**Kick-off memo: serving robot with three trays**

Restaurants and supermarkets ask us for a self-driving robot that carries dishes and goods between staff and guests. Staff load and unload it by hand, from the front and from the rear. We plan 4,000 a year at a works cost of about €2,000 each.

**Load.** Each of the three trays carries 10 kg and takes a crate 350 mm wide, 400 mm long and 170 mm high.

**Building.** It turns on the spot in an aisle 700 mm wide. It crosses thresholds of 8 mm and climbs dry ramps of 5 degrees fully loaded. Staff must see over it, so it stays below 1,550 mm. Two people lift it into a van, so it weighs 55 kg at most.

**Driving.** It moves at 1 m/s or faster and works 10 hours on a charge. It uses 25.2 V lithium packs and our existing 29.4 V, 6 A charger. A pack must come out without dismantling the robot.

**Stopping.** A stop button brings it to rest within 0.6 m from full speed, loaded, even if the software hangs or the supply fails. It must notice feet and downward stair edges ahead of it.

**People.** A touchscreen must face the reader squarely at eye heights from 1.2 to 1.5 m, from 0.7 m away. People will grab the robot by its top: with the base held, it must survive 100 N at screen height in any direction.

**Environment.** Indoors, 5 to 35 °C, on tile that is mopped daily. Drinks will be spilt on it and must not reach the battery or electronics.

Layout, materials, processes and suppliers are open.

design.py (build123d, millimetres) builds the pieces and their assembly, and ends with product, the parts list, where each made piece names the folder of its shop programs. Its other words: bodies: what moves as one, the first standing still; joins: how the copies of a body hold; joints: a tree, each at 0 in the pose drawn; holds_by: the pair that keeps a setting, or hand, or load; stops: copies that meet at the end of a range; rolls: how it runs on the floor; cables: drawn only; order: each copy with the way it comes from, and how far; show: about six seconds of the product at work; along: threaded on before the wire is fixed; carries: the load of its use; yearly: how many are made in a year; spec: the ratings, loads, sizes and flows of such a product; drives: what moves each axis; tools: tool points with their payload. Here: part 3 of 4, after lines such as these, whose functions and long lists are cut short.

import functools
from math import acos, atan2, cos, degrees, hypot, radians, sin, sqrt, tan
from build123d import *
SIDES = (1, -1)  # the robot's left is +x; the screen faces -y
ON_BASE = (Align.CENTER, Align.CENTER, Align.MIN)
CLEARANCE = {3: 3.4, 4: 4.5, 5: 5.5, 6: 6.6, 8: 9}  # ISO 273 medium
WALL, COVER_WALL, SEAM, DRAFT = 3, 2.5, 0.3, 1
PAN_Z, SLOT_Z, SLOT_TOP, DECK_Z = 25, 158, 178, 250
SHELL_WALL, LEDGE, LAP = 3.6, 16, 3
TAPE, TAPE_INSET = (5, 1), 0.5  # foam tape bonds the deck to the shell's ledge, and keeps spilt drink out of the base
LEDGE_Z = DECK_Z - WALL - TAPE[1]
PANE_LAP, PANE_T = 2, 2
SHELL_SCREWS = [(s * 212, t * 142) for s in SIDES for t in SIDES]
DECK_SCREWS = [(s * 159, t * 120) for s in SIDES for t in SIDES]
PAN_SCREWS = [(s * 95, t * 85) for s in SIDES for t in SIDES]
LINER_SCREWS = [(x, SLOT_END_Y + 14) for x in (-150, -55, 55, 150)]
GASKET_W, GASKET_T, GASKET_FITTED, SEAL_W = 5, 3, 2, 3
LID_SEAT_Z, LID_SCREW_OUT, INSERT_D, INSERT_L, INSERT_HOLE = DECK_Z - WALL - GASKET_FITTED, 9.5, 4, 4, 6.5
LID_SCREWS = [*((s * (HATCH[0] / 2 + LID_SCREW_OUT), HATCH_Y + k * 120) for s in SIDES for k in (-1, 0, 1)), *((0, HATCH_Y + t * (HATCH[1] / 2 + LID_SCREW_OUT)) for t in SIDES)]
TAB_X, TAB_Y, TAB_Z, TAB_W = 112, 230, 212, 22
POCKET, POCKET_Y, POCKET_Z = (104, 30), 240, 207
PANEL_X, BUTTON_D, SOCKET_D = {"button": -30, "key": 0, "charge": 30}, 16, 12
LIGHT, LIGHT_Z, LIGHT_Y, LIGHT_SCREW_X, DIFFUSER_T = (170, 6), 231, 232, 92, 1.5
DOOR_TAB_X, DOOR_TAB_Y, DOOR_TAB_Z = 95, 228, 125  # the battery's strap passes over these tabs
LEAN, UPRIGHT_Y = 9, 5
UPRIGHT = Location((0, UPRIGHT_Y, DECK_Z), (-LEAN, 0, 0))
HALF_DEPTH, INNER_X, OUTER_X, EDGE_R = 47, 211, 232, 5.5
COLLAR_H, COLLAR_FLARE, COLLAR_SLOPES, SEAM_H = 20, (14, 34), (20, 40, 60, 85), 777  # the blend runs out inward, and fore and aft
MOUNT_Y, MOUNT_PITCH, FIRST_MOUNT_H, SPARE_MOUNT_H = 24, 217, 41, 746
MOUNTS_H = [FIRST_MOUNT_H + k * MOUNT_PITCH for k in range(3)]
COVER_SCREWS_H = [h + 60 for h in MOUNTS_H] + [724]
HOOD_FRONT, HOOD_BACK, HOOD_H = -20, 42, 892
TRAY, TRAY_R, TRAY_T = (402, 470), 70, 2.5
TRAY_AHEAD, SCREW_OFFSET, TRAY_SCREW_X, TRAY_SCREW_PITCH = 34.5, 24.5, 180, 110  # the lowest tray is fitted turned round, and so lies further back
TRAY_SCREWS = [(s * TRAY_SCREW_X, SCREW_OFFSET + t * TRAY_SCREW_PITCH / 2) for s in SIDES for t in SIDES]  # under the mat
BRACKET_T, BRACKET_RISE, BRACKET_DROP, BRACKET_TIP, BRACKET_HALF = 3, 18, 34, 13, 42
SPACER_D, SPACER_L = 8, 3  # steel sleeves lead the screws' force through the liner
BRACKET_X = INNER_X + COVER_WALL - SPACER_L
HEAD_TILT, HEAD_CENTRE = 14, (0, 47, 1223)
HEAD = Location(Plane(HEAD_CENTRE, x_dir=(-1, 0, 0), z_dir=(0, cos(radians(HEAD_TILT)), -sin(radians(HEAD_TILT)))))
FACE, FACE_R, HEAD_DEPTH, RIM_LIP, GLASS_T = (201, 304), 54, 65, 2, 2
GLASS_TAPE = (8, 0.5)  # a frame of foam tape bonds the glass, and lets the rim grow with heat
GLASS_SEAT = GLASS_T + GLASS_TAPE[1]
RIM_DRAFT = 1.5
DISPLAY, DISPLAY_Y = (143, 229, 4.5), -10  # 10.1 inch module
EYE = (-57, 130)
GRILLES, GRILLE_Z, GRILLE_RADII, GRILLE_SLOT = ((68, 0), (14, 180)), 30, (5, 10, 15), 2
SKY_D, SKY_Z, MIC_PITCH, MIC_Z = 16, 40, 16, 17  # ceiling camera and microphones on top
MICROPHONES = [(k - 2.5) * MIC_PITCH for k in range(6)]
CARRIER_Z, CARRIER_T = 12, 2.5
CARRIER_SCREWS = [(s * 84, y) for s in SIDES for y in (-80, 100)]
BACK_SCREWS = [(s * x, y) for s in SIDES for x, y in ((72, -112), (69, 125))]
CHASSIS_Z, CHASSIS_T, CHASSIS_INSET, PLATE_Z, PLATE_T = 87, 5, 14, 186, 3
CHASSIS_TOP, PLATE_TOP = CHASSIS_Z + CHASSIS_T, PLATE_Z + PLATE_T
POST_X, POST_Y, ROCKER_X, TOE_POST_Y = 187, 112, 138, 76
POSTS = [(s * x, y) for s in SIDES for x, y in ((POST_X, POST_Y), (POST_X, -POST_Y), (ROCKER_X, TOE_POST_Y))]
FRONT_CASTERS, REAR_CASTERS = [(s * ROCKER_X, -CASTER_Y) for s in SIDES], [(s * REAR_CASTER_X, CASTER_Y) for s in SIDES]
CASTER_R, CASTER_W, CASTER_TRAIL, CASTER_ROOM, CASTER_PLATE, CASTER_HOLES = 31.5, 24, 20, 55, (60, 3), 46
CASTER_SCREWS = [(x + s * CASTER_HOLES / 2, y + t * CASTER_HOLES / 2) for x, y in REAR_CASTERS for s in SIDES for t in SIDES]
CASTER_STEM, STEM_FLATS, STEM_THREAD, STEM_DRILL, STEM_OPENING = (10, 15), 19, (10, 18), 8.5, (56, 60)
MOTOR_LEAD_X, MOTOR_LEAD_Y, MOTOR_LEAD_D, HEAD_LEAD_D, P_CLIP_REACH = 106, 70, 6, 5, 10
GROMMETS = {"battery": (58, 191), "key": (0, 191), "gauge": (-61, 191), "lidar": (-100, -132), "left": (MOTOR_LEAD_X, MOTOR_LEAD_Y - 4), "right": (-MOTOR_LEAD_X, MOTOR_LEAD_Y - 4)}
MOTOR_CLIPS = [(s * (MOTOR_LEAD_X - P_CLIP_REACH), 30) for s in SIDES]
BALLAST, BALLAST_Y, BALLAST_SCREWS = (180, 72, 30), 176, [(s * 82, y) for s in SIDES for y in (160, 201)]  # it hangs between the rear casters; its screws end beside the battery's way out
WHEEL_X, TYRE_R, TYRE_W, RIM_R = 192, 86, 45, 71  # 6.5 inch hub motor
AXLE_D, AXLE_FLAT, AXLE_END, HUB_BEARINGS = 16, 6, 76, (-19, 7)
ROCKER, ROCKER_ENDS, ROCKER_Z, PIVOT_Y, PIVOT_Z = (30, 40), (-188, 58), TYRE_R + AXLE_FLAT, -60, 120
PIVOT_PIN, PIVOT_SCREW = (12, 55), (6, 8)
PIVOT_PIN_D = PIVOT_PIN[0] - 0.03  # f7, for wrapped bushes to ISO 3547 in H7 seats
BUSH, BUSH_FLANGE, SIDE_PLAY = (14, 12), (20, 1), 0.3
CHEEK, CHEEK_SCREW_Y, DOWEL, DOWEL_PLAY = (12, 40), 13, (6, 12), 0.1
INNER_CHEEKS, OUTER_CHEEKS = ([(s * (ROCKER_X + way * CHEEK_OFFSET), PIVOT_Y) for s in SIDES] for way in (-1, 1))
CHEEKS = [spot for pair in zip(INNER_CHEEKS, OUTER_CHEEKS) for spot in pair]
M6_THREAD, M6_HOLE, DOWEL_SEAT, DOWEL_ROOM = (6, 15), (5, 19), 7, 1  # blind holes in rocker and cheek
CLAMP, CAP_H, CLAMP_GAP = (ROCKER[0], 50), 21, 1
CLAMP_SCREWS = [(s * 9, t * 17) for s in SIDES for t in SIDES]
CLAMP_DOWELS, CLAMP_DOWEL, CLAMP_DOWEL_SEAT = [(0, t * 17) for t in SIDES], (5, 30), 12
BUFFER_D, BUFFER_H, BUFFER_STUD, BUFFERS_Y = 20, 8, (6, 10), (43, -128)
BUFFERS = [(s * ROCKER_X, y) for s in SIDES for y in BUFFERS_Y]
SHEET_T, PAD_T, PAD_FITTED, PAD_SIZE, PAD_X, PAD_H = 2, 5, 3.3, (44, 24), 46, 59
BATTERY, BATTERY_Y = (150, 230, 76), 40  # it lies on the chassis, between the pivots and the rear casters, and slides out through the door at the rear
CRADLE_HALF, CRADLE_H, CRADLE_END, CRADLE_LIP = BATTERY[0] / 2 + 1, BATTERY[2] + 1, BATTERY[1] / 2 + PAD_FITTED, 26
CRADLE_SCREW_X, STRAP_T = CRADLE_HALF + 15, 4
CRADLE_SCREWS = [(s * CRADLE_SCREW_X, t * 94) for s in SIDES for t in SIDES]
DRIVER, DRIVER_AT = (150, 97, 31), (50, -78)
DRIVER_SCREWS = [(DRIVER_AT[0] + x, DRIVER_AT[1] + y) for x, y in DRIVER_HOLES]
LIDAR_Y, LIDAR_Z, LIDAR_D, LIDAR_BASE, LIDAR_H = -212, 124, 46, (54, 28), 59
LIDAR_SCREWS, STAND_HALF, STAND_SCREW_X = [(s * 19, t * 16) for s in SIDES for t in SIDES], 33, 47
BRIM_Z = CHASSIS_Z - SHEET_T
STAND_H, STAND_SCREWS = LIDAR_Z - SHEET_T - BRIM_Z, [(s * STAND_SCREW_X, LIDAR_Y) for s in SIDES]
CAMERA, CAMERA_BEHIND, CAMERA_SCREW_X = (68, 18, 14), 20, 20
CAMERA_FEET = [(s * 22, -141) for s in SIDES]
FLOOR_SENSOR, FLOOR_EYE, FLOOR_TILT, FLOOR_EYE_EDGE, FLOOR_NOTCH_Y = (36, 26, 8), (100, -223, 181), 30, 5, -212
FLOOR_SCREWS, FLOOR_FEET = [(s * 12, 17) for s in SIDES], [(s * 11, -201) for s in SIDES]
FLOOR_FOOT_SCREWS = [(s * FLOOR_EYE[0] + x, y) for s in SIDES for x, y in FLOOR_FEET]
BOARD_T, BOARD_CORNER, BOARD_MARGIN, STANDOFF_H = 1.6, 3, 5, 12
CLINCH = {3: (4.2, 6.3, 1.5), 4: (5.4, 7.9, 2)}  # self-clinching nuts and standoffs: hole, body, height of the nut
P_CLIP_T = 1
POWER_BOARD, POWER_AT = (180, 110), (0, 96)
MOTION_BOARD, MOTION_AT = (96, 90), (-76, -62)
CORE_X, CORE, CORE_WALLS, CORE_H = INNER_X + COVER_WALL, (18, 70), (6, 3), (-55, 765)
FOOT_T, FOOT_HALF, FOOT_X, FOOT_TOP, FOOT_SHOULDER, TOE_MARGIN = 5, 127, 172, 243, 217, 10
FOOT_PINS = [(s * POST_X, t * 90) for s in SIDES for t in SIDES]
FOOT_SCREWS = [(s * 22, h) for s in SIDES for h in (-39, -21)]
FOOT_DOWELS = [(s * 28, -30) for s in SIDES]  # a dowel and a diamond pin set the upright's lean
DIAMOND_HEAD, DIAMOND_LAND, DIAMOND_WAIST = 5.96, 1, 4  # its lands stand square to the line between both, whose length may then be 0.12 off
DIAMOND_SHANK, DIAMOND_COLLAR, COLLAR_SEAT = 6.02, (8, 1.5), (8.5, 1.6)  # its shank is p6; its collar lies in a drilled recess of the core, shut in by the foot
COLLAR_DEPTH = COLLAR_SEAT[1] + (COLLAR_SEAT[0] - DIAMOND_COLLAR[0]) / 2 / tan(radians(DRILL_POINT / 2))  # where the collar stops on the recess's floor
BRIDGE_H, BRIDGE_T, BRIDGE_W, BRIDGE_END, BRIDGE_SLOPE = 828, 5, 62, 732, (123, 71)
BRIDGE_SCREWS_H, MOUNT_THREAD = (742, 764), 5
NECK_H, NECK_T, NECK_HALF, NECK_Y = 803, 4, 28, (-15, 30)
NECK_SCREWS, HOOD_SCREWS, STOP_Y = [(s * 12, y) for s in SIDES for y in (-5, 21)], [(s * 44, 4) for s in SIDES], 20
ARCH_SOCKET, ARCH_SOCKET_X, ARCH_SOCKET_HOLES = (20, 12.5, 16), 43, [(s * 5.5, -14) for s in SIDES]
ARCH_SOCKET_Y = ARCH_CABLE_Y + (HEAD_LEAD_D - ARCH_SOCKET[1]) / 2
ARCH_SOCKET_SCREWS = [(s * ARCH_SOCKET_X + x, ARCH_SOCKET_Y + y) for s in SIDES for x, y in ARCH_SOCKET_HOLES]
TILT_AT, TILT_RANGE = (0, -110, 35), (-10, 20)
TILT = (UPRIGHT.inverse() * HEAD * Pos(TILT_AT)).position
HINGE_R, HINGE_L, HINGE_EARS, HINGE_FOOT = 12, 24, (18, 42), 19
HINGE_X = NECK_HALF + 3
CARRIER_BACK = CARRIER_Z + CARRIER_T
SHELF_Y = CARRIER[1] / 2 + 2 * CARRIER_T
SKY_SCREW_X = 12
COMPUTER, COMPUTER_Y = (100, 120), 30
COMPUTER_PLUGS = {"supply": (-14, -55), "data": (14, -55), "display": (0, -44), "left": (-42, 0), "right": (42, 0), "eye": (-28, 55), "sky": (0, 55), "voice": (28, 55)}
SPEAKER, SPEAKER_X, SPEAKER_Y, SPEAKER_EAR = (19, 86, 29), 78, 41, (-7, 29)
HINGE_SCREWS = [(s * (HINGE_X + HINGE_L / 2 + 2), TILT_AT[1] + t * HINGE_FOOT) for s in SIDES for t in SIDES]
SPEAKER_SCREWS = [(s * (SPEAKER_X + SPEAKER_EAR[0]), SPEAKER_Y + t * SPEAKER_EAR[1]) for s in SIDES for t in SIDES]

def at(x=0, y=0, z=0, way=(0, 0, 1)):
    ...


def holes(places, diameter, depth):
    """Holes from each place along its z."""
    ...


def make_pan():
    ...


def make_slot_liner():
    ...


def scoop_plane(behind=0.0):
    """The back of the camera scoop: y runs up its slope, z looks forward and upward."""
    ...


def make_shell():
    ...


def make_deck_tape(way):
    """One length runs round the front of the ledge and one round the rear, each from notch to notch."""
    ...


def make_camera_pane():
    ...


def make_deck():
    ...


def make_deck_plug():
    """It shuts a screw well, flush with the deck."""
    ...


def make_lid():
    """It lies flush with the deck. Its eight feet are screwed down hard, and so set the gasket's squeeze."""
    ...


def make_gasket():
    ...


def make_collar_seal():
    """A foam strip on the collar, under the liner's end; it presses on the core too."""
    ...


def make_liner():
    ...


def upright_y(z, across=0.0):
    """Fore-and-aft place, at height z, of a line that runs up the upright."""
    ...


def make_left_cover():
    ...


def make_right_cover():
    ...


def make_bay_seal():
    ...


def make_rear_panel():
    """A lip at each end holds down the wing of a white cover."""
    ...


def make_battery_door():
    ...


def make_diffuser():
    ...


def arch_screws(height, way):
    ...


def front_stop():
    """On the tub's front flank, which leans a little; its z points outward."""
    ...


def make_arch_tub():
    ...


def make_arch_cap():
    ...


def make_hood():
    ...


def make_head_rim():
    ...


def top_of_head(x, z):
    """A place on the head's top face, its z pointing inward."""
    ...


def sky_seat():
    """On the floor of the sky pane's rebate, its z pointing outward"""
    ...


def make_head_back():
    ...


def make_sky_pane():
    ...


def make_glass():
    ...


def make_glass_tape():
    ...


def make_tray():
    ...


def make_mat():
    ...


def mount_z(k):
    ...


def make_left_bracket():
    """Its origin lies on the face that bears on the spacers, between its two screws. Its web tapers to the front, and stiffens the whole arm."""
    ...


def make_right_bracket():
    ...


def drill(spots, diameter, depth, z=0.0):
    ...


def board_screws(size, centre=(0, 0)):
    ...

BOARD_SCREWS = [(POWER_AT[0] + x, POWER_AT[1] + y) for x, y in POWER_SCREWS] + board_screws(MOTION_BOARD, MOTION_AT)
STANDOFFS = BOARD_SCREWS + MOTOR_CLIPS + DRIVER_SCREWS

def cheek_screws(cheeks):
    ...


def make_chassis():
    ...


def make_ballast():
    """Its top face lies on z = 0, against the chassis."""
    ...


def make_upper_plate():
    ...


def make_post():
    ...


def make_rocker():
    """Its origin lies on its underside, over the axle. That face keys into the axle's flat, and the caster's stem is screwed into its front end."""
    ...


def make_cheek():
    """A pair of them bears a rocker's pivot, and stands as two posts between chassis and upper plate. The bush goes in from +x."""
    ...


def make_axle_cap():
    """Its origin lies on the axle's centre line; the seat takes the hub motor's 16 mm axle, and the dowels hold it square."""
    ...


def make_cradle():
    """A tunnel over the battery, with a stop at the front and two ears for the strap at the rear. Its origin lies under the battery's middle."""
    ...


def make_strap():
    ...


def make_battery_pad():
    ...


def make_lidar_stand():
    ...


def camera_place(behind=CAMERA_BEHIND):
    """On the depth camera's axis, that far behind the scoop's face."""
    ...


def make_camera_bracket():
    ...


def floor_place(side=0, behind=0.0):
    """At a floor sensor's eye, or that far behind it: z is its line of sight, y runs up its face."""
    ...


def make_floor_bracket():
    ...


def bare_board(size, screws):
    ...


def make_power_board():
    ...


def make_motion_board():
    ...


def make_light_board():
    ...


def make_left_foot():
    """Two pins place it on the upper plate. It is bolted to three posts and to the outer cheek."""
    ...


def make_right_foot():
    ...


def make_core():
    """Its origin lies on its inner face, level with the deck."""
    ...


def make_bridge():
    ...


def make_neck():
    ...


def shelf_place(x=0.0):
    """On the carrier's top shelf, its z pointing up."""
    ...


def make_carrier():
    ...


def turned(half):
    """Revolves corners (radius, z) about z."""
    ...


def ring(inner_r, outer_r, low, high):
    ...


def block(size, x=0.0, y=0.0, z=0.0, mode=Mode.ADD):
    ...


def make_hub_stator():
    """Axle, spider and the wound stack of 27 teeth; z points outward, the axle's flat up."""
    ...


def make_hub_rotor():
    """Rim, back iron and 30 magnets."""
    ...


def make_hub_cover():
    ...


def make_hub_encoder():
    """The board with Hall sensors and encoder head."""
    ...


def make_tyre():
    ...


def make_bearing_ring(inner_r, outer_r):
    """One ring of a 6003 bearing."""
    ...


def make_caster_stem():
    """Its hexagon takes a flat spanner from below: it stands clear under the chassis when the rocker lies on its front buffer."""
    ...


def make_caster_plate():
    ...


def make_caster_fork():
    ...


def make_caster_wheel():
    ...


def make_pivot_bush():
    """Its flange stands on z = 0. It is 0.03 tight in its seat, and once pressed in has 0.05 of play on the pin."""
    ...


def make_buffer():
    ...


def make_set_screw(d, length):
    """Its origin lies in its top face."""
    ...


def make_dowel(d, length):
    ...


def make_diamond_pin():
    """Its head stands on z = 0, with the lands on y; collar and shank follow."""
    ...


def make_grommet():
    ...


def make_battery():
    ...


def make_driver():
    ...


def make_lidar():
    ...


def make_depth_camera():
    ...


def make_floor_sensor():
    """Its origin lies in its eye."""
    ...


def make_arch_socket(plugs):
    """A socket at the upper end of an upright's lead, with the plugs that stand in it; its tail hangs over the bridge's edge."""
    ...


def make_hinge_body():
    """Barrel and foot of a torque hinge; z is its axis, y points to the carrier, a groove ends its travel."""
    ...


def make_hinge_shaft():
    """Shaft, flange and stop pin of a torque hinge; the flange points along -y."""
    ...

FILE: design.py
def make_display():
    with BuildPart() as display:
        Box(*DISPLAY, align=ON_BASE)
    return display.part


def make_computer():
    with BuildPart() as computer:
        add(bare_board(COMPUTER, board_screws(COMPUTER)))
        block((56, 56, 4), z=BOARD_T)
        for k in range(8):
            block((2, 56, 9), (k - 3.5) * 7.5, 0, BOARD_T + 4)
        for x, y in COMPUTER_PLUGS.values():
            block((10, 6, 5), x, y, BOARD_T)
    return computer.part


def make_speaker():
    """A boxed speaker that faces +x; its origin lies under its back."""
    with BuildPart() as speaker:
        block(SPEAKER, SPEAKER[0] / 2)
        block((14, SPEAKER[1] - 14, 3), -6)
        holes([at(SPEAKER[0], y - SPEAKER_Y, GRILLE_Z - CARRIER_BACK - 1, (-1, 0, 0)) for y, _ in GRILLES], 25, 2)
        drill([(SPEAKER_EAR[0], t * SPEAKER_EAR[1]) for t in SIDES], CLEARANCE[3], 3)
    return speaker.part


def make_front_camera():
    with BuildPart() as camera:
        Box(16, 14, 5, align=ON_BASE)
        turned([(0, -2.3), (4, -2.3), (4, 0), (0, 0)])
    return camera.part


def make_sky_camera():
    with BuildPart() as camera:
        block((2 * SKY_SCREW_X + 8, 22, 14), z=-14)
        Cylinder(6, 7, align=ON_BASE)
        drill([(s * SKY_SCREW_X, 0) for s in SIDES], 3, 6, -6)
    return camera.part

def make_microphones():
    with BuildPart() as array:
        Box(6 * MIC_PITCH - 4, 10, 2.6, align=ON_BASE)
        drill([(x, 0) for x in MICROPHONES], 1.5, 1)
    return array.part


def make_antenna():
    with BuildPart() as antenna:
        Box(16, 56, 0.6, align=ON_BASE)
    return antenna.part


def panel_part(thread, flange, height, depth, crown=None):
    """A button or socket: its flange stands on z = 0, its thread and contacts lie below."""
    with BuildPart() as part:
        turned([(0, -depth), (thread / 2 - 1.5, -depth), (thread / 2 - 1.5, -12), (thread / 2, -12), (thread / 2, 0), (flange / 2, 0), (flange / 2, height, 1), (0, height)])
        if crown:
            turned([(0, height), (6, height), (6, height + 5), (crown / 2, height + 5), (crown / 2, height + 14, 5), (0, height + 14)])
    return part.part


def make_nut(d, flats, height):
    with BuildPart() as nut:
        with BuildSketch():
            RegularPolygon(flats / 2, 6, major_radius=False)
            Circle(d / 2, mode=Mode.SUBTRACT)
        extrude(amount=height)
    return nut.part


def make_lock_nut(d, flats, hexagon, height):
    with BuildPart() as nut:
        add(make_nut(d, flats, hexagon))
        turned([(d / 2, hexagon), (0.47 * flats, hexagon), (0.4 * flats, height), (d / 2, height)])
    return nut.part


def make_clinch_nut(d):
    shank, body, height = CLINCH[d]
    with BuildPart() as nut:
        turned([(d / 2, -0.9), (shank / 2, -0.9), (shank / 2, 0), (body / 2, 0), (body / 2, height), (d / 2, height)])
    return nut.part


def make_sleeve(bore, outside, low, high):
    """A spacer, a standoff or a threaded insert."""
    with BuildPart() as sleeve:
        ring(bore / 2, outside / 2, low, high)
    return sleeve.part


def make_p_clip(d):
    """Its foot lies on z = 0 round the screw; the cable runs along x."""
    with BuildPart() as clip:
        block((10, P_CLIP_REACH + 4.5, P_CLIP_T), y=(P_CLIP_REACH - 4.5) / 2)
        with Locations(at(0, P_CLIP_REACH, P_CLIP_T + d / 2, (1, 0, 0))):
            Cylinder(d / 2 + P_CLIP_T, 10)
            Cylinder(d / 2, 10, mode=Mode.SUBTRACT)
        drill([(0, 0)], CLEARANCE[3], P_CLIP_T)
    return clip.part


HEADS = {"ISO4762": {4: (7, 4), 6: (10, 6), 8: (13, 8)}, "ISO7380": {3: (5.7, 1.65), 4: (7.6, 2.2), 5: (9.5, 2.75), 6: (10.5, 3.3)}, "TAPPING": {2.9: (5.5, 2.4), 3.5: (6.6, 2.9)}, "LOW": {4: (8, 1)}}


@functools.cache
def make_screw(standard, d, length):
    across, height = HEADS[standard][d]
    crown = [(across / 2, height - 0.6), (across / 2 - 0.6, height)] if standard == "ISO4762" else [(across / 2, 0.3 * height), (0.42 * across, 0.6 * height), (0.22 * across, height)]
    tip = (0.1 * d, 0.8 * d) if standard == "TAPPING" else (0.4 * d, 0.1 * d)
    with BuildPart() as screw:
        turned([(0, -length), (tip[0], -length), (d / 2, tip[1] - length), (d / 2, 0), (across / 2, 0), *crown, (0, height)])
        with BuildSketch(Plane.XY.offset(height)):
            RegularPolygon(0.36 * d, 6)
        extrude(amount=-0.55 * height, mode=Mode.SUBTRACT)
    return screw.part


# ---------------------------------------------------------------- places
UP, DOWN, FORWARD, REARWARD = (0, 0, 1), (0, 0, -1), (0, -1, 0), (0, 1, 0)
ALONG = (0, sin(radians(LEAN)), cos(radians(LEAN)))  # up the uprights
ACROSS = (0, cos(radians(LEAN)), -sin(radians(LEAN)))
HEAD_BACK = (0, cos(radians(HEAD_TILT)), -sin(radians(HEAD_TILT)))
HEAD_UP = (0, sin(radians(HEAD_TILT)), cos(radians(HEAD_TILT)))
SCOOP_OUT = tuple(scoop_plane().z_dir)
BOARD_Z, COMPUTER_Z = PLATE_Z + STANDOFF_H, CARRIER_Z + STANDOFF_H
HUBS = [Location(Plane((s * WHEEL_X, 0, TYRE_R), x_dir=(0, s, 0), z_dir=(s, 0, 0))) for s in SIDES]
ROCKERS = [Pos(s * ROCKER_X, 0, ROCKER_Z) for s in SIDES]
CHEEK_PLACES = [Location((x, y, CHASSIS_TOP), (0, 0, turn)) for (x, y), turn in zip(CHEEKS, (0, 180, 180, 0))]  # their +x faces the rocker
TRAYS = [Location((0, upright_y(mount_z(k)) - TRAY_AHEAD + (SCREW_OFFSET if k == 0 else -SCREW_OFFSET), mount_z(k) + BRACKET_RISE), (0, 0, 180 if k == 0 else 0)) for k in range(3)]
HINGE_BODIES = [HEAD * Location(Plane((-s * HINGE_X, *TILT_AT[1:]), x_dir=(0, s, 0), z_dir=(-s, 0, 0))) for s in SIDES]
HINGE_SHAFTS = [UPRIGHT * Location(Plane((s * HINGE_X, TILT.Y, TILT.Z), x_dir=(0, 0, s), z_dir=(s, 0, 0))) for s in SIDES]
TURNS = [UPRIGHT, UPRIGHT * Rot(0, 0, 180)]  # the left and the right upright
LIGHT_PLACE = Location(Plane((0, LIGHT_Y - BOARD_T, LIGHT_Z), x_dir=(-1, 0, 0), z_dir=REARWARD))
STOP_PLACE = UPRIGHT * Pos(0, STOP_Y, HOOD_H)
FRONT_STOP_PLACE = UPRIGHT * front_stop()
FRONT_STOP_OUT = tuple(Plane(FRONT_STOP_PLACE).z_dir)
BUTTON_PLACE, KEY_PLACE, SOCKET_PLACE = (at(x, POCKET_Y, POCKET_Z, REARWARD) for x in PANEL_X.values())
BEHIND_PANEL = at(z=-COVER_WALL, way=DOWN)
MOTOR_CLIP_PLACES = [Location((*spot, BOARD_Z), (0, 0, -90 * s)) for s, spot in zip(SIDES, MOTOR_CLIPS)]
ARCH_SOCKETS = [UPRIGHT * Pos(s * ARCH_SOCKET_X, ARCH_SOCKET_Y, NECK_H) for s in SIDES]
SUPPLY_PLUGS, DATA_PLUGS = ((5, 7), (-5, 9)), ((0, 14),)  # place and width: computer and stop button; USB
BATTERY_PLACE = Pos(0, BATTERY_Y, CHASSIS_TOP)
FLOOR_SIGHT = tuple(Plane(floor_place()).z_dir)
ANTENNA_Y, ANTENNA_Z = -50, 30
ANTENNA_X = FACE[0] / 2 - COVER_WALL + ANTENNA_Z * tan(radians(RIM_DRAFT))
BUTTON_DEPTH, SOCKET_DEPTH = 28, 22


def across_battery(x, y):
    """A place at the height of the battery's pads; its x runs across the robot, its z away from the battery."""
    return BATTERY_PLACE * Location((x, y, PAD_H), (90 if y < 0 else -90, 0, 0))


# Every metric screw that isn't held by a lock nut has a thread-locking patch.
SCREWS = {"Caster screw": ("ISO7380", 5, 8), "Ballast screw": ("ISO4762", 6, 40), "Post screw": ("ISO4762", 8, 16), "Foot bolt": ("ISO4762", 8, 20), "Cheek screw": ("ISO4762", 6, 16), "Plate screw": ("ISO4762", 6, 16), "Toe screw": ("ISO4762", 6, 20),
          "Clamp bolt": ("ISO4762", 6, 35), "Cradle screw": ("ISO7380", 5, 8), "Strap screw": ("ISO7380", 4, 10), "Driver screw": ("ISO7380", 3, 8), "Lidar screw": ("ISO7380", 3, 6),
          "Stand screw": ("ISO7380", 5, 8), "Pan screw": ("ISO7380", 5, 8), "Slot liner screw": ("TAPPING", 3.5, 16), "Board screw": ("ISO7380", 3, 6), "Camera screw": ("ISO7380", 3, 6),
          "Camera bracket screw": ("ISO7380", 3, 6), "Shell screw": ("ISO7380", 3, 6), "Deck screw": ("ISO7380", 3, 6), "Lid screw": ("ISO7380", 3, 10), "Panel screw": ("ISO7380", 3, 6),
          "Light screw": ("TAPPING", 2.9, 9.5), "P-clip screw": ("ISO7380", 3, 6), "Core bolt": ("ISO4762", 6, 20), "Bridge screw": ("ISO7380", 5, 8), "Arch screw": ("TAPPING", 3.5, 16),
          "Cover screw": ("TAPPING", 2.9, 19), "Bracket screw": ("ISO7380", 5, 12), "Neck screw": ("ISO7380", 5, 10), "Hood screw": ("ISO7380", 4, 8), "Hinge shaft screw": ("ISO7380", 4, 8),
          "Hinge foot screw": ("ISO7380", 4, 10), "Carrier screw": ("TAPPING", 2.9, 9.5), "Computer screw": ("ISO7380", 3, 6), "Speaker screw": ("ISO7380", 3, 8),
          "Sky camera screw": ("ISO7380", 3, 6), "Back screw": ("ISO7380", 3, 8), "Floor sensor screw": ("ISO7380", 3, 6), "Floor bracket screw": ("ISO7380", 3, 6),
          "Door screw": ("ISO7380", 4, 8), "Socket screw": ("ISO7380", 3, 8)}
TRAY_SCREW = ("LOW", 4, 6)


def screws(name, places):
    return [place * make_screw(*SCREWS[name]) for place in places]


def on(spots, z, way=UP, frame=Location()):
    return [frame * at(x, y, z, way) for x, y in spots]


def copies(piece, places):
    return [place * piece for place in places]


if __name__ == "__main__":
    bearing_places = [hub * Pos(0, 0, z) for hub in HUBS for z in HUB_BEARINGS]
    assembly = Compound(children=[
        Location((0, 0, CHASSIS_Z)) * make_chassis(),  # Chassis-1
        *copies(make_caster_plate(), on(REAR_CASTERS, CHASSIS_Z)),  # Caster plate
        *copies(make_caster_fork(), on(REAR_CASTERS, CHASSIS_Z)),  # Caster fork
        *copies(make_caster_wheel(), [at(x, y + CASTER_TRAIL, CASTER_R, (1, 0, 0)) for x, y in REAR_CASTERS]),  # Caster wheel
        *screws("Caster screw", on(CASTER_SCREWS, CHASSIS_Z - CASTER_PLATE[1], DOWN)),  # Caster screw
        Location((0, 0, CHASSIS_Z)) * make_ballast(),  # Ballast-1
        *screws("Ballast screw", on(BALLAST_SCREWS, CHASSIS_Z - BALLAST[2], DOWN)),  # Ballast screw
        *copies(make_buffer(), on(BUFFERS, CHASSIS_TOP)),  # Buffer
        *copies(make_rocker(), ROCKERS),  # Rocker
        *copies(make_dowel(PIVOT_PIN_D, PIVOT_PIN[1]), [at(s * (ROCKER_X - PIVOT_PIN[1] / 2), PIVOT_Y, PIVOT_Z, (s, 0, 0)) for s in SIDES]),  # Pivot pin
        *copies(make_set_screw(*PIVOT_SCREW), [Pos(s * ROCKER_X, PIVOT_Y, PIVOT_Z + PIVOT_PIN_D / 2 + PIVOT_SCREW[1]) for s in SIDES]),  # Pivot screw
        *copies(make_cheek(), CHEEK_PLACES),  # Cheek
        *copies(make_pivot_bush(), [cheek * at(CHEEK[0] / 2, 0, PIVOT_Z - CHASSIS_TOP, (1, 0, 0)) for cheek in CHEEK_PLACES]),  # Pivot bush
        *copies(make_dowel(*DOWEL), on(CHEEKS, CHASSIS_TOP + DOWEL_SEAT, DOWN) + on(INNER_CHEEKS, PLATE_Z - DOWEL_SEAT)),  # Cheek dowel
        *screws("Cheek screw", on(cheek_screws(CHEEKS), CHASSIS_Z, DOWN)),  # Cheek screw
        *copies(make_caster_stem(), on(FRONT_CASTERS, CHASSIS_Z)),  # Front caster stem
        *copies(make_caster_fork(), on(FRONT_CASTERS, CHASSIS_Z)),  # Front caster fork
        *copies(make_caster_wheel(), [at(x, y + CASTER_TRAIL, CASTER_R, (1, 0, 0)) for x, y in FRONT_CASTERS]),  # Front caster wheel
        *copies(make_dowel(*CLAMP_DOWEL), [place for rocker in ROCKERS for place in on(CLAMP_DOWELS, CLAMP_DOWEL_SEAT, DOWN, rocker)]),  # Clamp dowel
        *copies(make_axle_cap(), [rocker * Pos(0, 0, -AXLE_FLAT) for rocker in ROCKERS]),  # Axle cap
        *screws("Clamp bolt", [place for rocker in ROCKERS for place in on(CLAMP_SCREWS, -CLAMP_GAP - CAP_H, DOWN, rocker)]),  # Clamp bolt
        *copies(make_hub_stator(), HUBS),  # Hub stator
        *copies(make_hub_encoder(), HUBS),  # Hub encoder
        *copies(make_bearing_ring(8.5, 12.95), bearing_places),  # Hub bearing inner
        *copies(make_bearing_ring(13, 17.5), bearing_places),  # Hub bearing outer
        *copies(make_hub_rotor(), HUBS),  # Hub rotor
        *copies(make_hub_cover(), HUBS),  # Hub cover
        *copies(make_tyre(), HUBS),  # Tyre
        *copies(make_post(), on(POSTS, CHASSIS_TOP)),  # Post
        *screws("Post screw", on(POSTS, CHASSIS_Z, DOWN)),  # Post screw
        BATTERY_PLACE * make_cradle(),  # Cradle-1
        *copies(make_clinch_nut(4), [across_battery(s * CRADLE_SCREW_X, CRADLE_END - SHEET_T) * at(way=DOWN) for s in SIDES]),  # Cradle nut
        *screws("Cradle screw", on(CRADLE_SCREWS, SHEET_T, frame=BATTERY_PLACE)),  # Cradle screw
        BATTERY_PLACE * make_battery(),  # Battery-1
        *copies(make_battery_pad(), [across_battery(s * PAD_X, t * BATTERY[1] / 2) for t in SIDES for s in SIDES]),  # Battery pad
        across_battery(0, CRADLE_END) * make_strap(),  # Strap-1
        *screws("Strap screw", [across_battery(s * CRADLE_SCREW_X, CRADLE_END + STRAP_T) for s in SIDES]),  # Strap screw
        Location() * make_battery_door(),  # Battery door-1
        *screws("Door screw", [at(s * DOOR_TAB_X, DOOR_TAB_Y + COVER_WALL, DOOR_TAB_Z, REARWARD) for s in SIDES]),  # Door screw
        Location((*DRIVER_AT, BOARD_Z)) * make_driver(),  # Motor driver-1
        *screws("Driver screw", on(DRIVER_SCREWS, BOARD_Z + 3)),  # Driver screw
        Location((0, LIDAR_Y, BRIM_Z)) * make_lidar_stand(),  # Lidar stand-1
        Location((0, LIDAR_Y, LIDAR_Z)) * make_lidar(),  # Lidar-1
        *screws("Lidar screw", on(LIDAR_SCREWS, LIDAR_Z - SHEET_T, DOWN, Pos(0, LIDAR_Y))),  # Lidar screw
        *screws("Stand screw", on(STAND_SCREWS, BRIM_Z, DOWN)),  # Stand screw
        Location() * make_pan(),  # Pan-1
        *screws("Pan screw", on(PAN_SCREWS, CHASSIS_Z - COVER_WALL, DOWN)),  # Pan screw
        Location((0, 0, PLATE_Z)) * make_upper_plate(),  # Upper plate-1
        *screws("Plate screw", on(cheek_screws(INNER_CHEEKS), PLATE_TOP)),  # Plate screw
        Location() * make_slot_liner(),  # Slot liner-1
        *screws("Slot liner screw", on(LINER_SCREWS, PLATE_TOP)),  # Slot liner screw
        *copies(make_grommet(), on(GROMMETS.values(), PLATE_Z)),  # Grommet
        *copies(make_sleeve(3, CLINCH[3][0], 0, STANDOFF_H), on(STANDOFFS, PLATE_Z) + on(board_screws(COMPUTER, (0, COMPUTER_Y)), CARRIER_Z, frame=HEAD)),  # Standoff
        Location((*POWER_AT, BOARD_Z)) * make_power_board(),  # Power board-1
        Location((*MOTION_AT, BOARD_Z)) * make_motion_board(),  # Motion board-1
        *screws("Board screw", on(BOARD_SCREWS, BOARD_Z + BOARD_T)),  # Board screw
        *copies(make_p_clip(MOTOR_LEAD_D), MOTOR_CLIP_PLACES),  # Motor lead P-clip
        *screws("P-clip screw", [place * Pos(0, 0, P_CLIP_T) for place in MOTOR_CLIP_PLACES]),  # P-clip screw
        Location() * make_camera_bracket(),  # Camera bracket-1
        camera_place() * make_depth_camera(),  # Depth camera-1
        *screws("Camera screw", on([(s * CAMERA_SCREW_X, 0) for s in SIDES], -SHEET_T, DOWN, camera_place())),  # Camera screw
        *screws("Camera bracket screw", on(CAMERA_FEET, PLATE_TOP + SHEET_T)),  # Camera bracket screw
        *copies(make_floor_bracket(), [Pos(s * FLOOR_EYE[0], 0) for s in SIDES]),  # Floor bracket
        *copies(make_floor_sensor(), [floor_place(s) for s in SIDES]),  # Floor sensor
        *screws("Floor sensor screw", [place for s in SIDES for place in on(FLOOR_SCREWS, -SHEET_T, DOWN, floor_place(s, FLOOR_SENSOR[2]))]),  # Floor sensor screw
        *screws("Floor bracket screw", on(FLOOR_FOOT_SCREWS, PLATE_TOP + SHEET_T)),  # Floor bracket screw
        Location() * make_shell(),  # Shell-1
        camera_place(SHELL_WALL + PANE_T) * make_camera_pane(),  # Camera pane-1
        *screws("Shell screw", on(SHELL_SCREWS, PLATE_TOP + COVER_WALL)),  # Shell screw
        Location() * make_rear_panel(),  # Rear panel-1
        Location() * make_diffuser(),  # Diffuser-1
        Location() * make_bay_seal(),  # Bay seal-1
        LIGHT_PLACE * make_light_board(),  # Light board-1
        *screws("Light screw", on([(s * LIGHT_SCREW_X, 0) for s in SIDES], 0, DOWN, LIGHT_PLACE)),  # Light screw
        BUTTON_PLACE * panel_part(BUTTON_D, 19, 3, BUTTON_DEPTH),  # Power button-1
        SOCKET_PLACE * panel_part(SOCKET_D, 16, 6, SOCKET_DEPTH),  # Charge socket-1
        *copies(make_nut(BUTTON_D, 19, 3), [BUTTON_PLACE * BEHIND_PANEL, STOP_PLACE * BEHIND_PANEL, FRONT_STOP_PLACE * BEHIND_PANEL]),  # Button nut
        KEY_PLACE * panel_part(SOCKET_D, 16, 3, SOCKET_DEPTH),  # Main switch-1
        *copies(make_nut(SOCKET_D, 15, 3), [SOCKET_PLACE * BEHIND_PANEL, KEY_PLACE * BEHIND_PANEL]),  # Socket nut
        *screws("Panel screw", [at(s * TAB_X, TAB_Y + COVER_WALL, TAB_Z, REARWARD) for s in SIDES]),  # Panel screw
        Location() * make_left_foot(),  # Left foot-1
        Location() * make_right_foot(),  # Right foot-1
        *copies(make_dowel(*DOWEL), on(FOOT_PINS, PLATE_TOP + FOOT_T, DOWN)),  # Foot pin
        *screws("Foot bolt", on(POSTS, PLATE_TOP + FOOT_T)),  # Foot bolt
        *screws("Toe screw", on(cheek_screws(OUTER_CHEEKS), PLATE_TOP + FOOT_T)),  # Toe screw
        *copies(make_core(), [turn * Pos(CORE_X, 0) for turn in TURNS]),  # Core
        *copies(make_dowel(*DOWEL), [turn * Plane.YZ.offset(CORE_X - FOOT_T).location * Pos(FOOT_DOWELS[0]) for turn in TURNS]),  # Foot dowel
        *copies(make_diamond_pin(), [turn * Plane.YZ.offset(CORE_X + COLLAR_DEPTH - DIAMOND_COLLAR[1] - FOOT_T).location * Pos(FOOT_DOWELS[1]) for turn in TURNS]),  # Diamond pin
        *screws("Core bolt", [turn * at(CORE_X + CORE_WALLS[0], y, h, (1, 0, 0)) for turn in TURNS for y, h in FOOT_SCREWS]),  # Core bolt
        *copies(make_lock_nut(6, 10, 5.2, 7), [turn * at(CORE_X - FOOT_T, y, h, (-1, 0, 0)) for turn in TURNS for y, h in FOOT_SCREWS]),  # Core nut
        Location((0, 0, LEDGE_Z)) * make_deck_tape(-1),  # Front deck tape-1
        Location((0, 0, LEDGE_Z)) * make_deck_tape(1),  # Rear deck tape-1
        Location() * make_deck(),  # Deck-1
        *screws("Deck screw", on(DECK_SCREWS, PLATE_TOP + COVER_WALL)),  # Deck screw
        *copies(make_deck_plug(), on(DECK_SCREWS, DECK_Z)),  # Deck plug
        *copies(make_collar_seal(), [turn * Pos(0, 0, COLLAR_H) for turn in TURNS]),  # Collar seal
        *copies(make_sleeve(3, INSERT_D, -INSERT_L, 0), on(LID_SCREWS, LID_SEAT_Z)),  # Insert
        Location((0, 0, LID_SEAT_Z)) * make_gasket(),  # Gasket-1
        Location() * make_lid(),  # Lid-1
        *screws("Lid screw", on(LID_SCREWS, DECK_Z)),  # Lid screw
        UPRIGHT * make_bridge(),  # Bridge-1
        *screws("Bridge screw", [turn * at(CORE_X + CORE[0], 0, h, (1, 0, 0)) for turn in TURNS for h in BRIDGE_SCREWS_H]),  # Bridge screw
        ARCH_SOCKETS[0] * make_arch_socket(SUPPLY_PLUGS),  # Supply socket-1
        ARCH_SOCKETS[1] * make_arch_socket(DATA_PLUGS),  # Data socket-1
        *screws("Socket screw", on(ARCH_SOCKET_SCREWS, NECK_H + 3, frame=UPRIGHT)),  # Socket screw
        UPRIGHT * make_arch_tub(),  # Arch tub-1
        UPRIGHT * make_arch_cap(),  # Arch cap-1
        *screws("Arch screw", [UPRIGHT * place for place in arch_screws(BRIDGE_H - COVER_WALL, -1)]),  # Arch screw
        *copies(make_liner(), TURNS),  # Liner
        Location() * make_left_cover(),  # Left cover-1
        Location() * make_right_cover(),  # Right cover-1
        *screws("Cover screw", [turn * at(INNER_X, 0, h, (-1, 0, 0)) for turn in TURNS for h in COVER_SCREWS_H]),  # Cover screw
        *copies(make_sleeve(5.3, SPACER_D, 0, SPACER_L), [turn * at(BRACKET_X, t * MOUNT_Y, h, (1, 0, 0)) for turn in TURNS for h in MOUNTS_H for t in SIDES]),  # Spacer
        *copies(make_left_bracket(), [Pos(BRACKET_X, upright_y(mount_z(k)), mount_z(k)) for k in range(3)]),  # Left bracket
        *copies(make_right_bracket(), [Pos(-BRACKET_X, upright_y(mount_z(k)), mount_z(k)) for k in range(3)]),  # Right bracket
        *screws("Bracket screw", [turn * at(BRACKET_X - BRACKET_T, t * MOUNT_Y, h, (-1, 0, 0)) for turn in TURNS for h in MOUNTS_H for t in SIDES]),  # Bracket screw
        *copies(make_tray(), TRAYS),  # Tray
        *copies(make_screw(*TRAY_SCREW), [place for tray in TRAYS for place in on(TRAY_SCREWS, TRAY_T, frame=tray)]),  # Tray screw
        *copies(make_mat(), [tray * Pos(0, 0, TRAY_T) for tray in TRAYS]),  # Mat
        UPRIGHT * make_neck(),  # Neck-1
        *screws("Neck screw", on(NECK_SCREWS, NECK_H + NECK_T, frame=UPRIGHT)),  # Neck screw
        UPRIGHT * make_hood(),  # Hood-1
        *screws("Hood screw", on(HOOD_SCREWS, NECK_H + COVER_WALL, frame=UPRIGHT)),  # Hood screw
        *copies(panel_part(BUTTON_D, 21, 3, BUTTON_DEPTH, 30), [STOP_PLACE, FRONT_STOP_PLACE]),  # Stop button
        *copies(make_hinge_shaft(), HINGE_SHAFTS),  # Hinge shaft
        *copies(make_hinge_body(), HINGE_BODIES),  # Hinge body
        *screws("Hinge shaft screw", [shaft * Pos(0, -ear) for shaft in HINGE_SHAFTS for ear in HINGE_EARS]),  # Hinge shaft screw
        *screws("Hinge foot screw", on(HINGE_SCREWS, CARRIER_BACK + 4, frame=HEAD)),  # Hinge foot screw
        HEAD * make_head_rim(),  # Head rim-1
        HEAD * Pos(0, 0, GLASS_T) * make_glass_tape(),  # Glass tape-1
        HEAD * make_glass(),  # Cover glass-1
        HEAD * Pos(0, DISPLAY_Y, GLASS_T) * make_display(),  # Display-1
        HEAD * Pos(*EYE, GLASS_SEAT + COVER_WALL) * make_front_camera(),  # Front camera-1
        HEAD * sky_seat() * make_sky_pane(),  # Sky pane-1
        HEAD * top_of_head(0, MIC_Z) * Rot(-RIM_DRAFT, 0, 0) * Pos(0, 0, COVER_WALL) * make_microphones(),  # Microphone array-1
        *copies(make_antenna(), [HEAD * Location((s * ANTENNA_X, ANTENNA_Y, ANTENNA_Z), (0, s * (RIM_DRAFT - 90), 0)) for s in SIDES]),  # Antenna
        HEAD * make_carrier(),  # Carrier-1
        *copies(make_clinch_nut(3), on(BACK_SCREWS + SPEAKER_SCREWS, CARRIER_Z, DOWN, HEAD)),  # Carrier nut
        *copies(make_clinch_nut(4), on(HINGE_SCREWS, CARRIER_Z, DOWN, HEAD)),  # Hinge nut
        *screws("Carrier screw", on(CARRIER_SCREWS, CARRIER_BACK, frame=HEAD)),  # Carrier screw
        HEAD * Pos(0, COMPUTER_Y, COMPUTER_Z) * make_computer(),  # Computer-1
        *screws("Computer screw", on(board_screws(COMPUTER, (0, COMPUTER_Y)), COMPUTER_Z + BOARD_T, frame=HEAD)),  # Computer screw
        *copies(make_speaker(), [HEAD * Location((s * SPEAKER_X, SPEAKER_Y, CARRIER_BACK), (0, 0, 90 - 90 * s)) for s in SIDES]),  # Speaker
        *screws("Speaker screw", on(SPEAKER_SCREWS, CARRIER_BACK + 3, frame=HEAD)),  # Speaker screw
        HEAD * Location((0, SHELF_Y - CARRIER_T, SKY_Z), (-90, 0, 0)) * make_sky_camera(),  # Sky camera-1

        *screws("Sky camera screw", [HEAD * shelf_place(s * SKY_SCREW_X) for s in SIDES]),  # Sky camera screw
        HEAD * make_head_back(),  # Head back-1
        *screws("Back screw", on(BACK_SCREWS, CARRIER_BACK + COVER_WALL, frame=HEAD)),  # Back screw
    ])


# ---------------------------------------------------------------- what the pieces are made of
GREY, DARK, COAL, WHITE, BLACK = "#565a68 plastic", "#3e404c plastic", "#28282e plastic", "#f6f6f6 plastic", "#141416 plastic"
SMOKED = "#050508 clear"  # dark to the eye, clear to the infrared cameras
PLASTIC, STEEL, SHEET = "PC-ABS V0", "mild steel S235", "steel DC01"
MADE = {"Pan": (PLASTIC, GREY), "Shell": (PLASTIC, GREY), "Slot liner": (PLASTIC, BLACK), "Deck": (PLASTIC, COAL), "Lid": (PLASTIC, COAL), "Rear panel": (PLASTIC, WHITE),
        "Battery door": (PLASTIC, GREY), "Liner": (PLASTIC, DARK), "Left cover": (PLASTIC, WHITE), "Right cover": (PLASTIC, WHITE), "Arch tub": (PLASTIC, DARK), "Arch cap": (PLASTIC, WHITE), "Hood": (PLASTIC, WHITE),
        "Head rim": (PLASTIC, "#8c8f9a paint"), "Head back": (PLASTIC, WHITE), "Mat": ("silicone", "#dc323c rubber"),
        "Camera pane": ("acrylic", SMOKED), "Sky pane": ("acrylic", SMOKED), "Diffuser": ("acrylic", "#bcd8f4 plastic"), "Battery pad": ("foam", "black rubber"), "Gasket": ("foam", "black rubber"),
        "Tray": ("aluminium 5052-H32", "#1a1a1e paint"), "Carrier": ("aluminium 5052-H32", "aluminium"), "Left bracket": (STEEL, "#1a1a1e paint"), "Right bracket": (STEEL, "#1a1a1e paint"),
        "Chassis": (STEEL, "zinc steel"), "Ballast": (STEEL, "zinc steel"), "Upper plate": (STEEL, "#1a1a1e paint"), "Floor bracket": (SHEET, "zinc steel"), "Cradle": (SHEET, "zinc steel"),
        "Strap": (STEEL, "zinc steel"), "Lidar stand": (SHEET, "zinc steel"), "Camera bracket": (SHEET, "zinc steel"), "Left foot": (STEEL, "zinc steel"), "Right foot": (STEEL, "zinc steel"),
        "Bridge": (STEEL, "zinc steel"), "Neck": (STEEL, "#1a1a1e paint"), "Core": ("aluminium 6063-T6", "aluminium"), "Rocker": ("aluminium 6061-T6", "aluminium"),
        "Axle cap": ("aluminium 6061-T6", "aluminium"), "Post": ("free-cutting steel 11SMnPb30", "zinc steel"), "Cheek": ("aluminium 6061-T6", "aluminium"),
        "Power board": ("FR4", "green plastic"), "Motion board": ("FR4", "green plastic"), "Light board": ("FR4", "green plastic")}
HUB_MOTOR = "6.5 inch brushless hub motor 24 V, 0.83 N m/A, 5 N m rated at 6 A, 10 N m peak at 12 A, with Hall sensors, 1024 line encoder and 6003 bearings"
CASTER = "swivel castor 63 mm, ball race, polyurethane tread, plate 60 x 60, 40 kg"
STEM_CASTER = "swivel castor 63 mm, ball race, polyurethane tread, stem M{} x {} on a {} mm hexagon, 40 kg".format(*CASTER_STEM, STEM_FLATS)
DECK_TAPE = "double-sided closed-cell foam tape {} x {}, cut to length".format(*TAPE)
FOAM_STRIP = f"self-adhesive EPDM foam strip {SEAL_W} x {GASKET_T}, cut to length"
TORQUE_HINGE = "torque hinge 2 N m with stops, 30 degrees"
TOUCH_SCREEN = "10.1 inch touch display 1200 x 1920, 5 V 3 W, with bonded cover glass"


def unit(name, material, finish, grams, threads=()):
    return {"bought": name, "material": material, "finish": finish, "grams": grams, **({"threads": list(threads)} if threads else {})}


def thread(d, pitch, spot, start, end, male=False):
    return {"male": male, "d": d, "pitch": pitch, "from": [*spot, start], "to": [*spot, end]}


BOUGHT = {
    "Hub stator": unit(HUB_MOTOR, "steel", "copper", 1400), "Hub encoder": unit(HUB_MOTOR, "FR4", "green plastic", 15), "Hub rotor": unit(HUB_MOTOR, "steel", "#202022 paint", 1000),
    "Hub cover": unit(HUB_MOTOR, "aluminium", "#202022 paint", 155), "Tyre": unit(HUB_MOTOR, "rubber", "black rubber", 450),
    "Hub bearing inner": unit(HUB_MOTOR, "steel", "steel", 16), "Hub bearing outer": unit(HUB_MOTOR, "steel", "steel", 24),
    "Caster plate": unit(CASTER, "steel", "zinc steel", 130), "Caster fork": unit(CASTER, "steel", "zinc steel", 125), "Caster wheel": unit(CASTER, "polyurethane", "#707478 plastic", 90),
    "Front caster stem": unit(STEM_CASTER, "steel", "zinc steel", 100, [thread(CASTER_STEM[0], 1.5, (0, 0), ROCKER_Z - CHASSIS_Z, ROCKER_Z - CHASSIS_Z + CASTER_STEM[1], True)]),
    "Front caster fork": unit(STEM_CASTER, "steel", "zinc steel", 125), "Front caster wheel": unit(STEM_CASTER, "polyurethane", "#707478 plastic", 90),
    "Pivot bush": unit(f"flanged plain bush {PIVOT_PIN[0]} x {BUSH[0]} x {BUSH[1]}, bronze with PTFE lining", "bronze", "bronze", 5),
    "Buffer": unit(f"rubber buffer {BUFFER_D} x {BUFFER_H} with stud M{BUFFER_STUD[0]} x {BUFFER_STUD[1]}", "rubber", "black rubber", 7, [thread(BUFFER_STUD[0], 1, (0, 0), 0, -BUFFER_STUD[1], True)]),
    "Front deck tape": unit(DECK_TAPE, "foam", "black rubber", 2), "Rear deck tape": unit(DECK_TAPE, "foam", "black rubber", 2),
    "Collar seal": unit(FOAM_STRIP, "foam", "black rubber", 0.15), "Bay seal": unit(FOAM_STRIP, "foam", "black rubber", 0.4),
    "Deck plug": unit("tapered rubber plug for a 13 mm hole", "rubber", "black rubber", 1),
    "Grommet": {**unit("open rubber grommet for a 30 mm hole", "rubber", "black rubber", 3), "flexible": True},
    "Battery": unit("lithium battery 25.2 V 24 Ah with protection board, thermistor, charge gauge on CAN and switch input", "ABS", "#2a5cb8 plastic", 4600),
    "Motor driver": unit("two-channel hub motor servo driver 24 V, set to 6 A rated and 12 A peak a channel, over-voltage trip at 32 V, CAN, safe stop input, 24 V brake output", "aluminium", "#202022 paint", 450),
    "Lidar": unit("time-of-flight lidar 12 V 3 W, 25 m", "PC", BLACK, 180, [thread(3, 0.5, spot, 0, 8) for spot in LIDAR_SCREWS]),
    "Depth camera": unit("structured-light depth camera, USB, 5 V 2 W", "aluminium", BLACK, 35, [thread(3, 0.5, (s * CAMERA_SCREW_X, 0), 0, 6) for s in SIDES]),
    "Floor sensor": unit("time-of-flight sensor module, 8 x 8 zones, 45 degrees, 4 m, CAN, 5 V 0.5 W", "ABS", BLACK, 9,
                         [thread(3, 0.5, spot, -FLOOR_SENSOR[2], 6 - FLOOR_SENSOR[2]) for spot in FLOOR_SCREWS]),
    "Main switch": unit("key switch 12 mm, 30 V 1 A", "zinc", "chrome", 14, [thread(SOCKET_D, 1, (0, 0), 0, -12, True)]),
    "Supply socket": unit("latching socket with flange, 2 + 4 poles, 30 V 5 A, with its plugs", "PA6", BLACK, 6), "Data socket": unit("shielded USB socket with flange, with its plug", "PA6", BLACK, 6),
    "Power button": unit("momentary push button 16 mm, 24 V 2 A", "stainless steel", "steel", 15, [thread(BUTTON_D, 1, (0, 0), 0, -12, True)]),
    "Stop button": unit("emergency stop button 16 mm, latching, turn to release, two NC contacts 24 V 3 A", "PC", "red plastic", 25, [thread(BUTTON_D, 1, (0, 0), 0, -12, True)]),
    "Charge socket": unit("GX12-4 charge socket 30 V, four contacts of 5 A", "brass", "chrome", 10, [thread(SOCKET_D, 1, (0, 0), 0, -12, True)]),
    "Button nut": unit("panel nut M16 x 1", "brass", "chrome", 3, [thread(BUTTON_D, 1, (0, 0), 0, 3)]),
    "Socket nut": unit("panel nut M12 x 1", "brass", "chrome", 2, [thread(SOCKET_D, 1, (0, 0), 0, 3)]),
    "Hinge shaft": unit(TORQUE_HINGE, "steel", "steel", 26), "Hinge body": unit(TORQUE_HINGE, "zinc", "zinc steel", 95),
    "Glass tape": unit("double-sided acrylic foam tape {} x {}, die-cut frame".format(*GLASS_TAPE), "foam", "black rubber", 2),
    "Cover glass": unit(TOUCH_SCREEN, "glass", "#060609 plastic", 280), "Display": unit(TOUCH_SCREEN, "glass", "steel", 190),
    "Computer": unit("eight-core Android computer board 12 V 12 W with heat sink, amplifier, Wi-Fi, mobile modem and SIM slot", "FR4", "green plastic", 170),
    "Speaker": unit("boxed speaker 4 ohm 3 W", "ABS", BLACK, 55), "Front camera": unit("camera module 5 V 0.5 W, self-adhesive", "ABS", BLACK, 3),
    "Sky camera": unit("infrared camera module with six-axis inertial sensor, 5 V 1.5 W", "ABS", BLACK, 16, [thread(3, 0.5, (s * SKY_SCREW_X, 0), 0, -6) for s in SIDES]),
    "Microphone array": unit("six-microphone array 5 V 0.3 W with adhesive gasket", "FR4", BLACK, 6), "Antenna": unit("self-adhesive film antenna", "PET", BLACK, 1),
    "Standoff": {"bought": f"STANDOFF M3x{STANDOFF_H}"}, "Insert": {"bought": f"INSERT M3x{INSERT_L}"},
    "Clamp dowel": {"bought": "ISO2338 {}x{}".format(*CLAMP_DOWEL)}, **{name: {"bought": "ISO2338 {}x{}".format(*DOWEL)} for name in ("Foot dowel", "Foot pin", "Cheek dowel")},
    "Diamond pin": unit("shouldered diamond locating pin {} x {}, hardened, shank p6, collar {} x {}, head {} x {}".format(*DOWEL, *DIAMOND_COLLAR, DIAMOND_HEAD, FOOT_T), "steel", "steel", 2.4),
    "Pivot pin": unit("ground steel pin {} f7 x {}".format(*PIVOT_PIN), "steel", "steel", 48), "Pivot screw": {"bought": "ISO4026 M{}x{}".format(*PIVOT_SCREW)},
    "Core nut": {"bought": "ISO7040 M6"}, "Carrier nut": {"bought": "CLINCH M3"}, "Hinge nut": {"bought": "CLINCH M4"}, "Cradle nut": {"bought": "CLINCH M4"},
    "Tray screw": unit("ultra-low-head screw M{1} x {2}".format(*TRAY_SCREW), "steel", "blackened steel", 0.9, [thread(TRAY_SCREW[1], 0.7, (0, 0), 0, -TRAY_SCREW[2], True)]),
    "Spacer": unit(f"steel spacer {SPACER_D} x 5.3 x {SPACER_L}", "steel", "blackened steel", 0.7),
    "Motor lead P-clip": unit(f"nylon P-clip for {MOTOR_LEAD_D} mm cable", "PA6", BLACK, 0.4),
    **{name: {"bought": f"{standard} {'' if standard == 'TAPPING' else 'M'}{d}x{length}", **({"finish": "blackened steel"} if name in ("Cover screw", "Bracket screw", "Deck screw", "Lid screw") else {})}
       for name, (standard, d, length) in SCREWS.items()}}


# ---------------------------------------------------------------- order of assembly
def each(name, last, first=1):
    return [f"{name}-{k}" for k in range(first, last + 1)]


def put(names, way=None, travel=30):
    return {"put": [names] if isinstance(names, str) else names, **({"from": list(way), "travel": travel} if way else {})}


def group(name, steps, way, travel):
    return [{"group": name, "steps": steps}, put("@" + name, way, travel)]


def against(way):
    return tuple(-v for v in way)


def hub_parts(k):
    """The fixed and the turning parts of one hub motor."""
    return ([f"Hub stator-{k}", f"Hub encoder-{k}", *each("Hub bearing inner", 2 * k, 2 * k - 1)],
            [f"Hub rotor-{k}", f"Hub cover-{k}", f"Tyre-{k}", *each("Hub bearing outer", 2 * k, 2 * k - 1)])


def caster_parts(k):
    """Fixed part, fork and wheel of one caster: the two at the front come first."""
    return [f"Front caster {part}-{k}" for part in ("stem", "fork", "wheel")] if k <= 2 else [f"Caster {part}-{k - 2}" for part in ("plate", "fork", "wheel")]


def wheel_module(k, side):
    steps = [put(f"Rocker-{k}"), put(f"Pivot pin-{k}", (1, 0, 0), 50), put(f"Pivot screw-{k}", UP), put(each("Clamp dowel", 2 * k, 2 * k - 1), DOWN)]
    for n, way in ((2 * k - 1, -side), (2 * k, side)):
        steps += group(f"cheek {n}", [put(f"Cheek-{n}"), put(f"Pivot bush-{n}", (-way, 0, 0), 15), put(f"Cheek dowel-{n}", DOWN, 15)], (way, 0, 0), 20)
    return [*group(f"rocker {k}", [*steps, put(f"Cheek dowel-{4 + k}", UP, 15)], UP, 120), put(each("Cheek screw", 4 * k, 4 * k - 3), DOWN), put(caster_parts(k), DOWN, 40),
            put(sum(hub_parts(k), []), DOWN, 180), put(f"Axle cap-{k}", DOWN, 90), put(each("Clamp bolt", 4 * k, 4 * k - 3), DOWN, 70)]


def floor_module(k):
    steps = [put(f"Floor bracket-{k}"), put(f"Floor sensor-{k}", FLOOR_SIGHT), put(each("Floor sensor screw", 2 * k, 2 * k - 1), against(FLOOR_SIGHT), 20)]
    return group(f"floor sensor {k}", steps, UP, 40)


def upright_module(k, side, foot):
    inward = (-side, 0, 0)
    steps = [put(f"Core-{k}"), put([f"Foot dowel-{k}", f"Diamond pin-{k}"], inward, 15), put(foot, inward),
             put(each("Core bolt", 4 * k, 4 * k - 3), (side, 0, 0), 40), put(each("Core nut", 4 * k, 4 * k - 3), inward), put(each("Foot pin", 2 * k, 2 * k - 1), DOWN, 15)]
    return [*group(f"upright {k}", steps, UP, 100), put([*each("Foot bolt", 3 * k, 3 * k - 2), *each("Toe screw", 2 * k, 2 * k - 1)], UP, 80)]


def upright_covers(k, side, cover, bracket):
    inward = (-side, 0, 0)
    return [put(f"Collar seal-{k}", inward), put(f"Liner-{k}", inward, 40), put(cover, (side, 0, 0), 110), put(each("Cover screw", 4 * k, 4 * k - 3), inward),
            put(each("Spacer", 6 * k, 6 * k - 5), inward), put(each(bracket, 3), inward), put(each("Bracket screw", 6 * k, 6 * k - 5), inward)]


def tray_module(k):
    return [{"put": [f"Tray-{k}"], "path": [[0, 0, 15], [0, -520, 0]]}, put(each("Tray screw", 4 * k, 4 * k - 3), UP), {"put": [f"Mat-{k}"], "path": [[0, 0, 25], [0, -520, 0]]}]


CLINCHED = [*each("Standoff", len(STANDOFFS) + 4, len(STANDOFFS) + 1), *each("Carrier nut", 8), *each("Hinge nut", 4)]  # in the carrier
CARRIER_STEPS = [put("Carrier-1"), put(CLINCHED, against(HEAD_BACK)), put("Computer-1", HEAD_BACK), put(each("Computer screw", 4), HEAD_BACK), put(each("Speaker", 2), HEAD_BACK, 40),
                 put(each("Speaker screw", 4), HEAD_BACK, 40), put("Sky camera-1", against(HEAD_UP), 15), put(each("Sky camera screw", 2), HEAD_UP)]
NECK_STEPS = [put("Neck-1"), *(step for k, s in enumerate(SIDES, 1) for step in (put([f"Hinge shaft-{k}", f"Hinge body-{k}"], (s, 0, 0)), put(each("Hinge shaft screw", 2 * k, 2 * k - 1), (s, 0, 0), 40)))]
HEAD_STEPS = [put("Head rim-1"), put("Glass tape-1", against(HEAD_BACK)), put(["Cover glass-1", "Display-1"], against(HEAD_BACK)), put("Front camera-1", HEAD_BACK, 70), put("Sky pane-1", HEAD_UP, 15),
              put(["Microphone array-1", *each("Antenna", 2)], HEAD_BACK, 70), *group("carrier", CARRIER_STEPS, HEAD_BACK, 80), put(each("Carrier screw", 4), HEAD_BACK, 70),
              *group("neck", NECK_STEPS, HEAD_BACK, 80), put(each("Hinge foot screw", 4), HEAD_BACK, 70),
              put("Head back-1", HEAD_BACK, 170), put(each("Back screw", 4), HEAD_BACK, 70)]
ORDER = [
    put("Chassis-1"), put([*caster_parts(3), *caster_parts(4)], DOWN), put(each("Caster screw", 8), DOWN, 90), put("Ballast-1", DOWN), put(each("Ballast screw", 4), DOWN, 60),
    put([*each("Post", 6), *each("Buffer", 4)], UP), put(each("Post screw", 6), DOWN), *wheel_module(1, 1), *wheel_module(2, -1),
    *group("lidar", [put("Lidar stand-1"), put("Lidar-1", UP), put(each("Lidar screw", 4), DOWN, 45)], DOWN, 160), put(each("Stand screw", 2), DOWN, 60),
    put("Pan-1", DOWN, 100), put(each("Pan screw", 4), DOWN, 90),  # the last work from below: from here on the base stands on its wheels
    *group("cradle", [put("Cradle-1"), put(each("Cradle nut", 2), FORWARD, 10)], UP, 100), put(each("Cradle screw", 4), UP, 100),
    *group("upper plate", [put("Upper plate-1"), put(each("Standoff", len(STANDOFFS)), DOWN), put(each("Grommet", len(GROMMETS)), UP, 15), put("Slot liner-1", DOWN), put(each("Slot liner screw", 4), UP)], UP, 60),
    put(each("Plate screw", 4), UP),
    put(["Power board-1", "Motion board-1", "Motor driver-1", *each("Motor lead P-clip", 2)], UP, 50), put([*each("Board screw", 9), *each("Driver screw", 4), *each("P-clip screw", 2)], UP, 50),
    *group("depth camera", [put("Camera bracket-1"), put("Depth camera-1", SCOOP_OUT), put(each("Camera screw", 2), against(SCOOP_OUT), 20)], UP, 40), put(each("Camera bracket screw", 2), UP, 60),
    *floor_module(1), *floor_module(2), put(each("Floor bracket screw", 4), UP, 60),
    *group("shell", [put("Shell-1"), put("Camera pane-1", against(SCOOP_OUT), 40)], UP, 220), put(each("Shell screw", 4), UP, 80),
    *upright_module(1, 1, "Left foot-1"), *upright_module(2, -1, "Right foot-1"), put(["Front deck tape-1", "Rear deck tape-1"], UP, 10),
    {"group": "deck", "steps": [put("Deck-1"), put([*each("Insert", 8), "Gasket-1"], UP)]}, {"put": ["@deck"], "path": [[0, 0, 5], [860 * v for v in ALONG]]},
    put(each("Deck screw", 4), UP, 80), put(each("Deck plug", 4), UP),
    *group("arch", [put("Bridge-1"), put("Arch tub-1", against(ALONG), 170), put(["Supply socket-1", "Data socket-1"], ALONG), put(each("Socket screw", 4), ALONG),
                    put("Stop button-2", FRONT_STOP_OUT, 40), put("Button nut-3", against(FRONT_STOP_OUT), 40), put("Arch cap-1", ALONG, 130), put(each("Arch screw", 2), against(ALONG), 50)], ALONG, 60),
    put(each("Bridge screw", 2), (1, 0, 0)), put(each("Bridge screw", 4, 3), (-1, 0, 0)),
    *group("head", HEAD_STEPS, ALONG, 120), put(each("Neck screw", 4), ALONG, 80),
    # The head's two short leads and the stop button's are plugged into the sockets on the bridge, and the hood then covers them.
    {"group": "hood", "steps": [put("Hood-1"), put("Stop button-1", ALONG, 40), put("Button nut-2", against(ALONG), 90)]},
    {"put": ["@hood"], "path": [[40 * v for v in ALONG], [100 * v for v in ACROSS]]}, put(each("Hood screw", 2), ALONG, 105),
    *upright_covers(1, 1, "Left cover-1", "Left bracket"), *upright_covers(2, -1, "Right cover-1", "Right bracket"),
